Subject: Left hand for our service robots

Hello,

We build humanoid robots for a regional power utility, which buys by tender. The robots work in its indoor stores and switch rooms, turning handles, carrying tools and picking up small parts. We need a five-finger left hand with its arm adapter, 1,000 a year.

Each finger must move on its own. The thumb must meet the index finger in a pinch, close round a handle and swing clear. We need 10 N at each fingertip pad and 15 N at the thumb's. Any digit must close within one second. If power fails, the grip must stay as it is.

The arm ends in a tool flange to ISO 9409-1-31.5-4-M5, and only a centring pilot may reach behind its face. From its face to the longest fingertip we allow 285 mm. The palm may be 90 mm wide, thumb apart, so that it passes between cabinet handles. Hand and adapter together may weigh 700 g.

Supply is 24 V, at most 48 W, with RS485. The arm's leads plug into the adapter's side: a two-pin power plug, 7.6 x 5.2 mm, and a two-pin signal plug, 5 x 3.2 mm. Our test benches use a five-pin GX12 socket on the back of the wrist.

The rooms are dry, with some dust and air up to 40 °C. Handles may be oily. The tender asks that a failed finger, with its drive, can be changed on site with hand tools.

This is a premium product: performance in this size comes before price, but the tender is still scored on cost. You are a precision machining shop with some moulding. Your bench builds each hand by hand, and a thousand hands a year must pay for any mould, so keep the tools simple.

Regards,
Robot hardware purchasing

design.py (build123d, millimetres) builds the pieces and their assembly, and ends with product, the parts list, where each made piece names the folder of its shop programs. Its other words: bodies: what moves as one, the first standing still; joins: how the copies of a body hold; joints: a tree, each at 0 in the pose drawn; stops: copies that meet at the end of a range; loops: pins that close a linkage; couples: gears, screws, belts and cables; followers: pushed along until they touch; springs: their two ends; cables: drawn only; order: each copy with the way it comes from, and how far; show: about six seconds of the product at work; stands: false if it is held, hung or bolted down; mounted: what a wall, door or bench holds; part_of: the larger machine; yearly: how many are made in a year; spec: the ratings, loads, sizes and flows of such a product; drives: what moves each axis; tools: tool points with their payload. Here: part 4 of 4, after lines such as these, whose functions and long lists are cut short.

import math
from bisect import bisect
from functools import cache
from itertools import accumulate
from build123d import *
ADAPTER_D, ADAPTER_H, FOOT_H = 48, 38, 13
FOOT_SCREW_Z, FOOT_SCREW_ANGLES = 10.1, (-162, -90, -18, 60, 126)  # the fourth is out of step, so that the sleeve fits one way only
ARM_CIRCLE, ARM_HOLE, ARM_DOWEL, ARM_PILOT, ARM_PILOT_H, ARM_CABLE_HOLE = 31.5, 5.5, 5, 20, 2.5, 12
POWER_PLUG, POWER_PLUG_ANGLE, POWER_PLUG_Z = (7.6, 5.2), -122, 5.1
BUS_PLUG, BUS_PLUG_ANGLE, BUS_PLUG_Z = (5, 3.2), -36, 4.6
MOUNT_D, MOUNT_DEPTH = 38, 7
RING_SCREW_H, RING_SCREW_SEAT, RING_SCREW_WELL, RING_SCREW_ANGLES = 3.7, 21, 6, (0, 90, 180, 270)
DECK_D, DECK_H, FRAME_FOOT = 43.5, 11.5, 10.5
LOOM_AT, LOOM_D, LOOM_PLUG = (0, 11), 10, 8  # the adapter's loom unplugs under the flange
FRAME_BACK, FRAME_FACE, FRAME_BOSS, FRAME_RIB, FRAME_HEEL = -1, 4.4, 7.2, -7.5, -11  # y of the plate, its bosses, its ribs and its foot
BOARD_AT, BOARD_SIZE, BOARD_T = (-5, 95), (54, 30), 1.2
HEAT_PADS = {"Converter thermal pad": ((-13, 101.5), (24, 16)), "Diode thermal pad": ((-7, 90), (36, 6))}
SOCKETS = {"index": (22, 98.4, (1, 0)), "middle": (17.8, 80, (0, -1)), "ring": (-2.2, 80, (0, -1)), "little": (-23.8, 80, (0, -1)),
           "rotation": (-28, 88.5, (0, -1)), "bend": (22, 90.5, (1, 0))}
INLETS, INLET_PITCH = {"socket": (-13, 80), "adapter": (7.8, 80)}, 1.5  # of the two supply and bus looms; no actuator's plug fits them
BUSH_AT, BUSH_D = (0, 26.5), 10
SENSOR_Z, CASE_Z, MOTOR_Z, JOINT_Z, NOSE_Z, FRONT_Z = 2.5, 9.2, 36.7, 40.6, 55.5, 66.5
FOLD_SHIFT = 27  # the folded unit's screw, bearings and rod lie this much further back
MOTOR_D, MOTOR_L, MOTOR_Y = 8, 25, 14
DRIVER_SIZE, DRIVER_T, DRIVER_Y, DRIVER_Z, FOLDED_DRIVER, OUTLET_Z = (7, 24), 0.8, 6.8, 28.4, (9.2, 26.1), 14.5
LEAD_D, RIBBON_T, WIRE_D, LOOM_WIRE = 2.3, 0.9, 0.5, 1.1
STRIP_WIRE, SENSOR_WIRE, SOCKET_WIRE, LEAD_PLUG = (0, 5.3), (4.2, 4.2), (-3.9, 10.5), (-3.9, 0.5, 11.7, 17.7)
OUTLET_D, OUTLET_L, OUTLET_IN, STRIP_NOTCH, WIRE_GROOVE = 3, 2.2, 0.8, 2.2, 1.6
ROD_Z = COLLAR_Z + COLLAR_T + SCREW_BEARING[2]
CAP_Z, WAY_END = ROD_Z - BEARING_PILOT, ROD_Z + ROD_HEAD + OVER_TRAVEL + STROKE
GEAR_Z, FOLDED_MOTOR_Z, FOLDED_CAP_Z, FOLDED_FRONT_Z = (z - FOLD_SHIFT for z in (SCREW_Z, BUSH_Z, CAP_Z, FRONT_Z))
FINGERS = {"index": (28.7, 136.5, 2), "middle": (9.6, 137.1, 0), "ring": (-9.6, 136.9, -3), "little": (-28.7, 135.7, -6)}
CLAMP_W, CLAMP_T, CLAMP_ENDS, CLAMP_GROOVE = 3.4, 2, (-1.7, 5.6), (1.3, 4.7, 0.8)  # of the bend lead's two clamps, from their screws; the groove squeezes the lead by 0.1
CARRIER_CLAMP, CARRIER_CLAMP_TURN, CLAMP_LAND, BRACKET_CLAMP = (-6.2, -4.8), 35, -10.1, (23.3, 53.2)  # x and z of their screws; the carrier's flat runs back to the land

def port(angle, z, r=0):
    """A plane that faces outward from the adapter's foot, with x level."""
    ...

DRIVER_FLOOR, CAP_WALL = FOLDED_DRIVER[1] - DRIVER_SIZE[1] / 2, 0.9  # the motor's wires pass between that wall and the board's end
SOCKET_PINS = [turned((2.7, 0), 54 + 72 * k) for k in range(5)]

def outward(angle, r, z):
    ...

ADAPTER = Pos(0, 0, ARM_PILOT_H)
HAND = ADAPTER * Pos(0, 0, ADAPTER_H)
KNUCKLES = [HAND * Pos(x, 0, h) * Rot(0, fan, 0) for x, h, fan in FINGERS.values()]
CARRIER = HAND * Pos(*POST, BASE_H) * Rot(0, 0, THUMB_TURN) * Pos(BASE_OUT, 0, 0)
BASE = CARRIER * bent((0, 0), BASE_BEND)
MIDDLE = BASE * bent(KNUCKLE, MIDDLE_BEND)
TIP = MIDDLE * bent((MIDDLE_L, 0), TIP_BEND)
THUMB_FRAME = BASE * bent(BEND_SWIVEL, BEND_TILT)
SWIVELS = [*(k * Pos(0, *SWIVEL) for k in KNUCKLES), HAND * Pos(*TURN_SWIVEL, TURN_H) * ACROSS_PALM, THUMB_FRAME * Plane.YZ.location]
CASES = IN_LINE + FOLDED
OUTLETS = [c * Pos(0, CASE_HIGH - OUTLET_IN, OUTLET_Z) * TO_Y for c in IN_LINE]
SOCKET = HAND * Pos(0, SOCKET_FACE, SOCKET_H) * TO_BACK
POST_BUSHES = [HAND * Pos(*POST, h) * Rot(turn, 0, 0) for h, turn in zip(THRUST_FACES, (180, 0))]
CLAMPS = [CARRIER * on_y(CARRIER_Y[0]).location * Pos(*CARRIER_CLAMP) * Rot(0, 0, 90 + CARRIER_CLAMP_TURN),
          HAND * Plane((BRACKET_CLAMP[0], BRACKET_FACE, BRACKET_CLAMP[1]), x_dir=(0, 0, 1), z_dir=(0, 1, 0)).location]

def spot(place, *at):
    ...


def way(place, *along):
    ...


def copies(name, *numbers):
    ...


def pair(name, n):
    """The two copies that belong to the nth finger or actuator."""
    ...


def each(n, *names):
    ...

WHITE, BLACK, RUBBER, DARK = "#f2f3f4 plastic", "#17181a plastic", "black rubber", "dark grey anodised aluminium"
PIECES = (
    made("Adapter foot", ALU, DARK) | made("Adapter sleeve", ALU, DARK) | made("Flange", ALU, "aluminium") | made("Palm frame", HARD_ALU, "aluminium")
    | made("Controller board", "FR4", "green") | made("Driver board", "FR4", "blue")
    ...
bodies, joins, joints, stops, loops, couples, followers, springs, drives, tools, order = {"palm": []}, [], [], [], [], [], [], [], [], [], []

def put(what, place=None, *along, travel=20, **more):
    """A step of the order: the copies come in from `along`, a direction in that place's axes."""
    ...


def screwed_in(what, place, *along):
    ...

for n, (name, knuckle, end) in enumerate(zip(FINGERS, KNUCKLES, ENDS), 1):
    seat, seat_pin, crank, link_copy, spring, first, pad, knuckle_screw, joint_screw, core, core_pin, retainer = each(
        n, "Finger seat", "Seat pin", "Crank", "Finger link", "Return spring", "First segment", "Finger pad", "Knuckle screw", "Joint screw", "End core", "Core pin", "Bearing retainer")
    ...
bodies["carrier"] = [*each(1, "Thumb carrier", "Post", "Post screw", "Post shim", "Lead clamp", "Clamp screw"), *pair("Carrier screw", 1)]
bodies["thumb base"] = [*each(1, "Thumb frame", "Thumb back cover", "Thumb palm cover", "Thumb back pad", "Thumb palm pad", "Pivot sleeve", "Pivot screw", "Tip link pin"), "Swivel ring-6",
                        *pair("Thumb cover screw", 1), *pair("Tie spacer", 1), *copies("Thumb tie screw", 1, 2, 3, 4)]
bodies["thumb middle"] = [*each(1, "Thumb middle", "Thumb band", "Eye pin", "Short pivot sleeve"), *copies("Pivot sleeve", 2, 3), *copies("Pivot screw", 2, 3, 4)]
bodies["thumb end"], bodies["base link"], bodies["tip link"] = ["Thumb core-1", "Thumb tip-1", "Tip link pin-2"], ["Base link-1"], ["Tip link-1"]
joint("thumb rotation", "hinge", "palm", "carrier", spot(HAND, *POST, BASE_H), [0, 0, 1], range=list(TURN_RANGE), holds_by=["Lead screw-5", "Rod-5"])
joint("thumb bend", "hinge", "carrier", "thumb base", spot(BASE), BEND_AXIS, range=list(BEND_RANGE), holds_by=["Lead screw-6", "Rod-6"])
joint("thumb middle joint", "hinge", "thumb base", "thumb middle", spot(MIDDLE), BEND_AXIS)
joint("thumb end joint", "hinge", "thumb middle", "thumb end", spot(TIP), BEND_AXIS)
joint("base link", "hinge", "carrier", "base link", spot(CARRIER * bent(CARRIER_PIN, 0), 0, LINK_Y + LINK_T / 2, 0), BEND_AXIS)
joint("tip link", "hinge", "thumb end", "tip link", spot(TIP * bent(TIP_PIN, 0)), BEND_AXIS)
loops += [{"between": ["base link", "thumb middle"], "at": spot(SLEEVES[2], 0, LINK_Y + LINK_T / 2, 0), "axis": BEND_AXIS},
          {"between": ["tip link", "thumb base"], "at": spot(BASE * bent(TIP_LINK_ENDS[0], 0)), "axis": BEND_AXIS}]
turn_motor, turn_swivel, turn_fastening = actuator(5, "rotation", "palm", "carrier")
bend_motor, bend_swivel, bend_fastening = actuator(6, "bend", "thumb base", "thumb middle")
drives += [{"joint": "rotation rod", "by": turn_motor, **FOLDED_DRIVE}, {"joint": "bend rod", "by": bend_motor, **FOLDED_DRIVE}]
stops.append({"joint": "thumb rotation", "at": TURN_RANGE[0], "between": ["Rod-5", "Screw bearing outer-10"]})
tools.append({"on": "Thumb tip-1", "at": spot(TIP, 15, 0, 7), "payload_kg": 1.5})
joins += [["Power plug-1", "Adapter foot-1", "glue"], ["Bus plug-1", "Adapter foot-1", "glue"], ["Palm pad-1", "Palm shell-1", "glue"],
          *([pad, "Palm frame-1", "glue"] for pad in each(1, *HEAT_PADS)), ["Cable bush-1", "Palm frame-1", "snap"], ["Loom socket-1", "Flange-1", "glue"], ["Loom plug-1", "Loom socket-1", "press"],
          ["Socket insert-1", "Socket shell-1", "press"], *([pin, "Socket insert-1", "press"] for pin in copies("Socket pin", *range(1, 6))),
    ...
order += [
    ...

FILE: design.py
    {"group": "thumb", "steps": [
        put("Thumb frame-1"), put(bend_swivel, THUMB_FRAME, 1, 0, 0, travel=60), put("@bend actuator", THUMB_FRAME, 0, 0, -1, travel=30), *bend_fastening,
        put("Base link-1", path=[way(BASE, -11.5, 0, 3.1), way(BASE, 0, 0, 20)]),
        put("Tip link-1", BASE, 1, 0, 0), put("Tip link pin-1", BASE, 0, 1, 0), put("Thumb core-1", MIDDLE, 1, 0, 0), put("Tip link pin-2", BASE, 0, 1, 0),
        put("@thumb segment", MIDDLE, 1, 0, 0, travel=55), put("Eye pin-1", BASE, 0, 1, 0),
        put([*copies("Pivot sleeve", 2, 3), "Short pivot sleeve-1"], BASE, 0, 1, 0), screwed_in(copies("Pivot screw", 2, 3, 4), BASE, 0, -1, 0), put("Thumb tip-1", TIP, 1, 0, 0.1),
        put("@thumb cover", BASE, 0, 1, 0), put("Thumb back cover-1", BASE, 0, -1, 0), screwed_in("Thumb cover screw-1", BASE, 0, 1, 0),
        screwed_in(["Thumb cover screw-2", *pair("Thumb tie screw", 2)], BASE, 0, -1, 0),
        put("Thumb palm pad-1", BASE, 0, 1, 1), put("Thumb back pad-1", BASE, 0, -1, 1), put("Lead plug-2", CASES[5], 0, 0, -1)]},
    {"group": "thumb bracket", "steps": [put("Thumb bracket-1"), *(put(bush, path=[way(at, 0, 0, -4), [0, 12, 0]]) for bush, at in zip(pair("Post bush", 1), POST_BUSHES))]},
    # The bend lead is clamped to the carrier first. The bracket's clamp takes it at a mark 32 further on, while the carrier still lies beside the bracket.
    {"group": "carrier", "steps": [put("Thumb carrier-1"), put("Lead clamp-1", CLAMPS[0], 0, 0, 1), screwed_in("Clamp screw-1", CLAMPS[0], 0, 0, 1)]},
    {"group": "winged retainer", "steps": [put("Winged retainer-1"), put(turn_swivel, SWIVELS[4], 0, 0, 1)]},
    {"group": "thumb crank", "steps": [
        put("@rotation actuator"), put("@winged retainer", CASES[4], 0, 0, -1), *turn_fastening,
        put("@carrier", HAND, 1, 0, 0), screwed_in("Carrier screw-1", HAND, 0, 0, 1), put("Post shim-1", HAND, 0, 0, 1)]},
    {"group": "wrist", "steps": [put("Wrist cover-1"), put(["Socket shell-1", "Socket insert-1", *copies("Socket pin", *range(1, 6))], SOCKET, 0, 0, 1), screwed_in("Socket nut-1", SOCKET, 0, 0, -1)]},
    {"group": "adapter", "steps": [
        put("Adapter foot-1"), put("Power plug-1", port(POWER_PLUG_ANGLE, 0).location, 0, 0, 1), put("Bus plug-1", port(BUS_PLUG_ANGLE, 0).location, 0, 0, 1),
        put("Adapter sleeve-1", HAND, 0, 0, 1), put("Key pin-1", HAND, 0, 0, 1),
        *(screwed_in(f"Foot screw-{k}", outward(a, 0, 0), 0, 0, 1) for k, a in enumerate(FOOT_SCREW_ANGLES, 1))]},
    {"group": "flange", "steps": [put("Flange-1"), put("Loom socket-1", HAND, 0, 0, 1)]},
    put("Palm frame-1"), put("Cable bush-1", HAND, 0, 1, 0), put("@flange", HAND, 0, 0, -1), screwed_in(copies("Flange screw", 1, 2, 3, 4), HAND, 0, 0, -1),
    *(step for n, (name, k) in enumerate(zip(FINGERS, KNUCKLES), 1) for step in (
        put(f"@{name} finger", path=[way(k, 0, 0, 13.5), way(k, 0, -30, 0)]),
        screwed_in(pair("Seat screw", n), HAND, 0, 1, 0), screwed_in(f"Retainer screw-{n}", HAND, 0, -1, 0))),
    put("@thumb bracket", HAND, 0, 1, 0), screwed_in(pair("Bracket screw", 1), HAND, 0, 1, 0), put("Lead clamp-2", HAND, 1, 0, 0), screwed_in("Clamp screw-2", HAND, 0, 1, 0),
    put("@thumb crank", HAND, 0, 1, 0, travel=30), put("Post-1", HAND, 0, 0, 1, travel=27), screwed_in("Post screw-1", HAND, 0, 0, -1),
    screwed_in(copies("Retainer screw", 5, 6), HAND, 0, 1, 0), put("Lead plug-1", path=[way(CASES[4], 0, 0, -3), way(CASES[4], -15, 0, 0)]),
    put(each(1, *HEAT_PADS), HAND, 0, 1, 0), put("Controller board-1", HAND, 0, 1, 0), screwed_in(copies("Board screw", 1, 2, 3), HAND, 0, 1, 0),
    put("@wrist", HAND, 0, -1, 0, travel=30), screwed_in(pair("Wrist screw", 1), HAND, 0, 1, 0),
    # All leads go on the controller now. The free end of the thumb's hangs out through the shell's window, and is plugged on as the thumb is offered up.
    put("Palm shell-1", path=[[0, 10, 0], [1, 1, 0], [0, 30, 0]]), put("Back cover-1", HAND, 0, -1, 0), screwed_in(copies("Cover screw", 1, 2, 3, 4), HAND, 0, -1, 0),
    put("Palm pad-1", HAND, 0, 1, 0), put("@thumb", CARRIER, 1, 0, 0), screwed_in("Carrier screw-2", CARRIER, 0, 1, 0), put("Pivot sleeve-1", CARRIER, 0, 1, 0),
    screwed_in("Pivot screw-1", CARRIER, 0, -1, 0), put("Loom plug-1", HAND, 0, 0, -1), put("@adapter", HAND, 0, 0, -1),
    *(screwed_in(f"Ring screw-{k}", outward(a, 0, 0), 0, 0, 1) for k, a in enumerate(RING_SCREW_ANGLES, 1))]


def cable(d, finish, *points):
    """points: (body, place, point, direction), the last two in that place's axes."""
    return {"d": d, "finish": finish, "through": [[body, spot(place, *at), way(place, *along)] for body, place, at, along in points]}


def in_palm(*points):
    return [("palm", HAND, at, along) for at, along in points]


def plugged(name):
    x, h, (out_x, out_h) = SOCKETS[name]
    return (x, FRAME_BOSS + BOARD_T + 1.2, h), (-out_x, 0, -out_h)


def inlet(name, contact):
    """contact: counted from the inlet's middle."""
    return (INLETS[name][0] + contact * INLET_PITCH, FRAME_BOSS + BOARD_T + 1.2, INLETS[name][1]), UP


def wires(n, name):
    """Inside an actuator, from the pads at one end of its driver board to the motor, the load cell, the position strip and a folded unit's socket; silicone holds each in its hole."""
    if n <= 4:
        pads, row, rear = DRIVER_Y - DRIVER_T - WIRE_D / 2, DRIVER_Z - DRIVER_SIZE[1] / 2 + 3, MOTOR_Z - MOTOR_L
        runs = [[((x, 0, rear), (0, 1, -1)), ((x, 3, rear - 1.5), (0, 1, 0)), ((x, pads - 0.5, rear + 2), UP), ((x, pads, row), UP)] for x in (-1.6, 1.6)]
        runs += [[((-0.8, 3.5, CASE_Z), (0, 1, 1)), ((-0.8, pads - 0.5, rear + 2), UP), ((-0.8, pads, row), UP)],
                 [((0, 4.8, ROD_Z + 0.6), (0, 0.5, -1)), ((*STRIP_WIRE, CAP_Z), DOWN), ((*STRIP_WIRE, JOINT_Z), DOWN), ((0, 4.35, JOINT_Z - 5), DOWN), ((0, 4.35, row + 5), DOWN), ((0, pads, row + 1.6), DOWN)]]
    else:
        pads, row, rear = FOLDED_DRIVER[0] - DRIVER_T - WIRE_D / 2, FOLDED_DRIVER[1] + DRIVER_SIZE[1] / 2 - 3, FOLDED_MOTOR_Z + MOTOR_L
        runs = [[((x, MOTOR_Y - 2, rear + WIRE_D / 2), (0, -1, 0.2)), ((x, FOLDED_DRIVER[0] - DRIVER_T, FOLDED_FRONT_Z - CAP_WALL - WIRE_D / 2), (0, -1, 0)), ((x, pads - 0.2, row), DOWN)] for x in (-0.6, 0.6)]
        runs += [[((*SENSOR_WIRE, CASE_Z), UP), ((*SENSOR_WIRE, FOLDED_CAP_Z - WIRE_GROOVE), UP), ((3, 6.4, FOLDED_CAP_Z + 1), (-0.2, 0.3, 1)), ((2.4, pads, row), UP)],
                 [((0, 4.6, ROD_Z - FOLD_SHIFT + 0.4), (0, 1, 0)), ((0, 6.2, FOLDED_CAP_Z + 4), UP), ((0, pads, row - 1.6), UP)],
                 [((*SOCKET_WIRE, CASE_Z), UP), ((*SOCKET_WIRE, FOLDED_CAP_Z - WIRE_GROOVE), UP), ((-3.2, 7.4, FOLDED_CAP_Z + 1), (0.1, -0.5, 1)), ((-2.4, pads, row + 1.6), UP)]]
    return [cable(WIRE_D, colour, *((f"{name} case", CASES[n - 1], *p) for p in run)) for run, colour in zip(runs, ("red rubber", RUBBER, "white rubber", "blue rubber", "grey rubber"))]


def actuator_lead(n, name):
    """A finger's lead is round, and soldered into its actuator; those of the thumb are flat, with a plug at each end."""
    if n <= 4:
        start = [(f"{name} case", OUTLETS[n - 1], (0, 0, z), UP) for z in (-OUTLET_IN, OUTLET_L)]
    else:
        start = [(f"{name} case", CASES[n - 1], (LEAD_PLUG[0], sum(LEAD_PLUG[2:]) / 2, CASE_Z - 1.1), (-1, 0, 0))]
    return cable(LEAD_D if n <= 4 else RIBBON_T, RUBBER, *start, *LEAD_WAYS[name], *in_palm(plugged(name)))


def way_up(name, contact, x):
    """Up the palm, over the thumb's rotation actuator, to an inlet."""
    aside = contact * INLET_PITCH
    return in_palm(((x + aside, 18, 44), UP), ((INLETS[name][0] + aside, 18, 68), UP), inlet(name, contact))


def adapter_wires(finish, angle, z, aside, contact):
    """From a contact of a plug in the adapter's foot to the loom's plug; and from its socket to the controller."""
    x, y = contact * INLET_PITCH, LOOM_AT[1]
    return [cable(LOOM_WIRE, finish, ("palm", ADAPTER * port(angle, z).location, (aside, 0, 16.7), DOWN), *in_palm(((x, y, MOUNT_DEPTH - LOOM_PLUG), UP))),
            cable(LOOM_WIRE, finish, *in_palm(((x, y, DECK_H + 1), UP), ((x + 3, 15.5, 27), (0.2, 0.3, 1))), *way_up("adapter", contact, 4))]


def socket_wire(finish, pin, contact):
    """From a pin of the wrist's socket, through the grommet, to the controller."""
    through = in_palm(((pin[0] * 0.8, FRAME_FACE, BUSH_AT[1] + pin[1] * 0.8), (0, 1, 0)))
    return cable(LOOM_WIRE, finish, ("palm", SOCKET, (*pin, -9), DOWN), *through, *way_up("socket", contact, -7))


def clamped(body, clamp):
    """Through a clamp's groove."""
    return [(body, clamp, (sum(CLAMP_GROOVE[:2]) / 2, side * CLAMP_W / 2, RIBBON_T / 2), (0, 1, 0)) for side in (-1, 1)]


LOOP_H = BRACKET_CLAMP[1] + sum(CLAMP_GROOVE[:2]) / 2
UP, DOWN, ACTUATORS = (0, 0, 1), (0, 0, -1), [*FINGERS, "rotation", "bend"]
LEAD_WAYS = {
    "index": in_palm(((26.8, 5.4, 81), UP), ((28.6, 6.6, 91), (0, 0.3, 1))), "middle": [], "ring": [], "little": [],
    "rotation": in_palm(((-21.2, 18.4, 54), UP), ((-23, 18.4, 70), UP), ((-27.4, 14, 81), (-0.2, -0.7, 1))),
    # Between its two clamps the bend lead has 32 mm where 15 would reach: it wraps onto the hub, and its loop rolls along the bracket as the thumb turns.
    "bend": [("thumb base", BASE, (11.6, -6.5, 7), (-1, 0, 0)), ("thumb base", BASE, (7, -6.6, 7.2), (-1, 0, 0.1)), ("carrier", CARRIER, (-4.9, -6.9, 4.2), (-0.3, 0.25, -1)),
             *clamped("carrier", CLAMPS[0]), ("carrier", CARRIER, (-13, -3.6, -4.3), (-0.8, 0.6, 0)),
             *in_palm(((14.6, 14.8, LOOP_H), (-1, 0, 0)), ((11.1, 11.3, LOOP_H), (0, -1, 0)), ((14.6, 7.8, LOOP_H), (1, 0, 0))), *clamped("palm", CLAMPS[1]),
             *in_palm(((29, 7.2, 60), UP), ((26.8, 7.2, 75), (-0.1, 0, 1)), ((25.6, 7.8, 86), (0, 0.3, 1)))]}

# Supply: 24 V from the GX12 socket (24 V, two grounds, RS485 A and B) or from the adapter's power and bus plugs, by AWG 24 wires and a locking 3.5 A inlet; each has a slow 3.5 A fuse, and a 3 A diode to each converter.
# The controller lets no more than three drives start or press at a time. At their limit these take 1.8 A from it, losses included; all six together could pass the 48 W.
# 8 V, twice 5 A: the controller's two step-down converters, each to three actuator sockets with a 2 A fuse apiece; three drives at their limit take 4.8 A. 3.3 V, 0.1 A: its regulator, for processor and RS485 transceiver. A suppressor array guards the RS485 pair at the inlets.
# A suppressor on each 8 V rail takes the motors' braking energy: three at free speed give back 15 W at most for some 10 ms, which lifts the rail to 10.8 V; the bridges bear 12 V and the capacitors 16 V.
# Each actuator has a four-core lead (8 V, ground, serial out and in) to its own driver board. There a 4 A H-bridge feeds the motor by two wires, limits it to 1.6 A and reports its current.
# A 3.3 V regulator feeds the driver's processor, load cell and position strip; the last two each have three wires to an analogue input.
# From the current and a thermistor the processor follows the winding's heat; it cuts the motor at a stall, or before that heat is too much.
# The lead screws lock themselves: there is no brake, and cutting the 24 V stops the hand where it is.
cables = [
    *(actuator_lead(n, name) for n, name in enumerate(ACTUATORS, 1)), *(wire for n, name in enumerate(ACTUATORS, 1) for wire in wires(n, name)),
    *(socket_wire(colour, pin, contact) for contact, (pin, colour) in enumerate(zip(sorted(SOCKET_PINS), ("red rubber", "yellow rubber", "green rubber", RUBBER, RUBBER)), -2)),
    *(wire for side, colour in ((-1, "red rubber"), (1, RUBBER)) for wire in adapter_wires(colour, POWER_PLUG_ANGLE, POWER_PLUG_Z, side * POWER_PLUG[0] / 5, 1.5 * side)),
    *(wire for side, colour in ((-1, "yellow rubber"), (1, "green rubber")) for wire in adapter_wires(colour, BUS_PLUG_ANGLE, BUS_PLUG_Z, side * BUS_PLUG[0] / 5, 0.5 * side))]


def grip(fingers, rotation, bend):
    return {**{f"{name} knuckle": angle for name, angle in zip(FINGERS, fingers)}, "thumb rotation": rotation, "thumb bend": bend}


product = {
    "name": "Five-finger dexterous hand, left, on its arm adapter",
    "yearly": 1000,
    "pieces": PIECES, "bodies": bodies, "joins": joins, "joints": joints, "loops": loops, "couples": couples, "followers": followers,
    "stops": stops, "springs": springs, "drives": drives, "tools": tools, "cables": cables, "order": order,
    "show": [{"move": grip((45, 0, 0, 0), 45, 14.4), "seconds": 1.3},  # pinch
             {"move": grip((0, 0, 0, 0), 61, 0), "seconds": 1},
             {"move": grip((44, 46, 50, 54), 61, 8), "seconds": 1.2},  # power grip
             {"move": grip((0, 0, 0, 0), -14, -4), "seconds": 1},
             {"move": grip((85, 85, 85, 85), -14, 18), "seconds": 1.2},  # fist
             {"move": grip((0, 0, 0, 0), 0, 0), "seconds": 1}],
    "stands": False, "mounted": ["Adapter foot-1"], "part_of": "humanoid robot arm",
    "spec": {"grams": 630,
             "volts": 24, "watts": 48, "size": [None, None, ARM_PILOT_H + ADAPTER_H + 214.6], "mates": [["Adapter foot-1", f"PCD {ARM_CIRCLE}"]],
             "loads": [{"on": tool["on"], "newtons": 10 * tool["payload_kg"], "way": push, "at": tool["at"]}
                       for tool, push in zip(tools, [[0, -1, 0]] * 4 + [way(TIP, 0, 0, -1)])]},
}
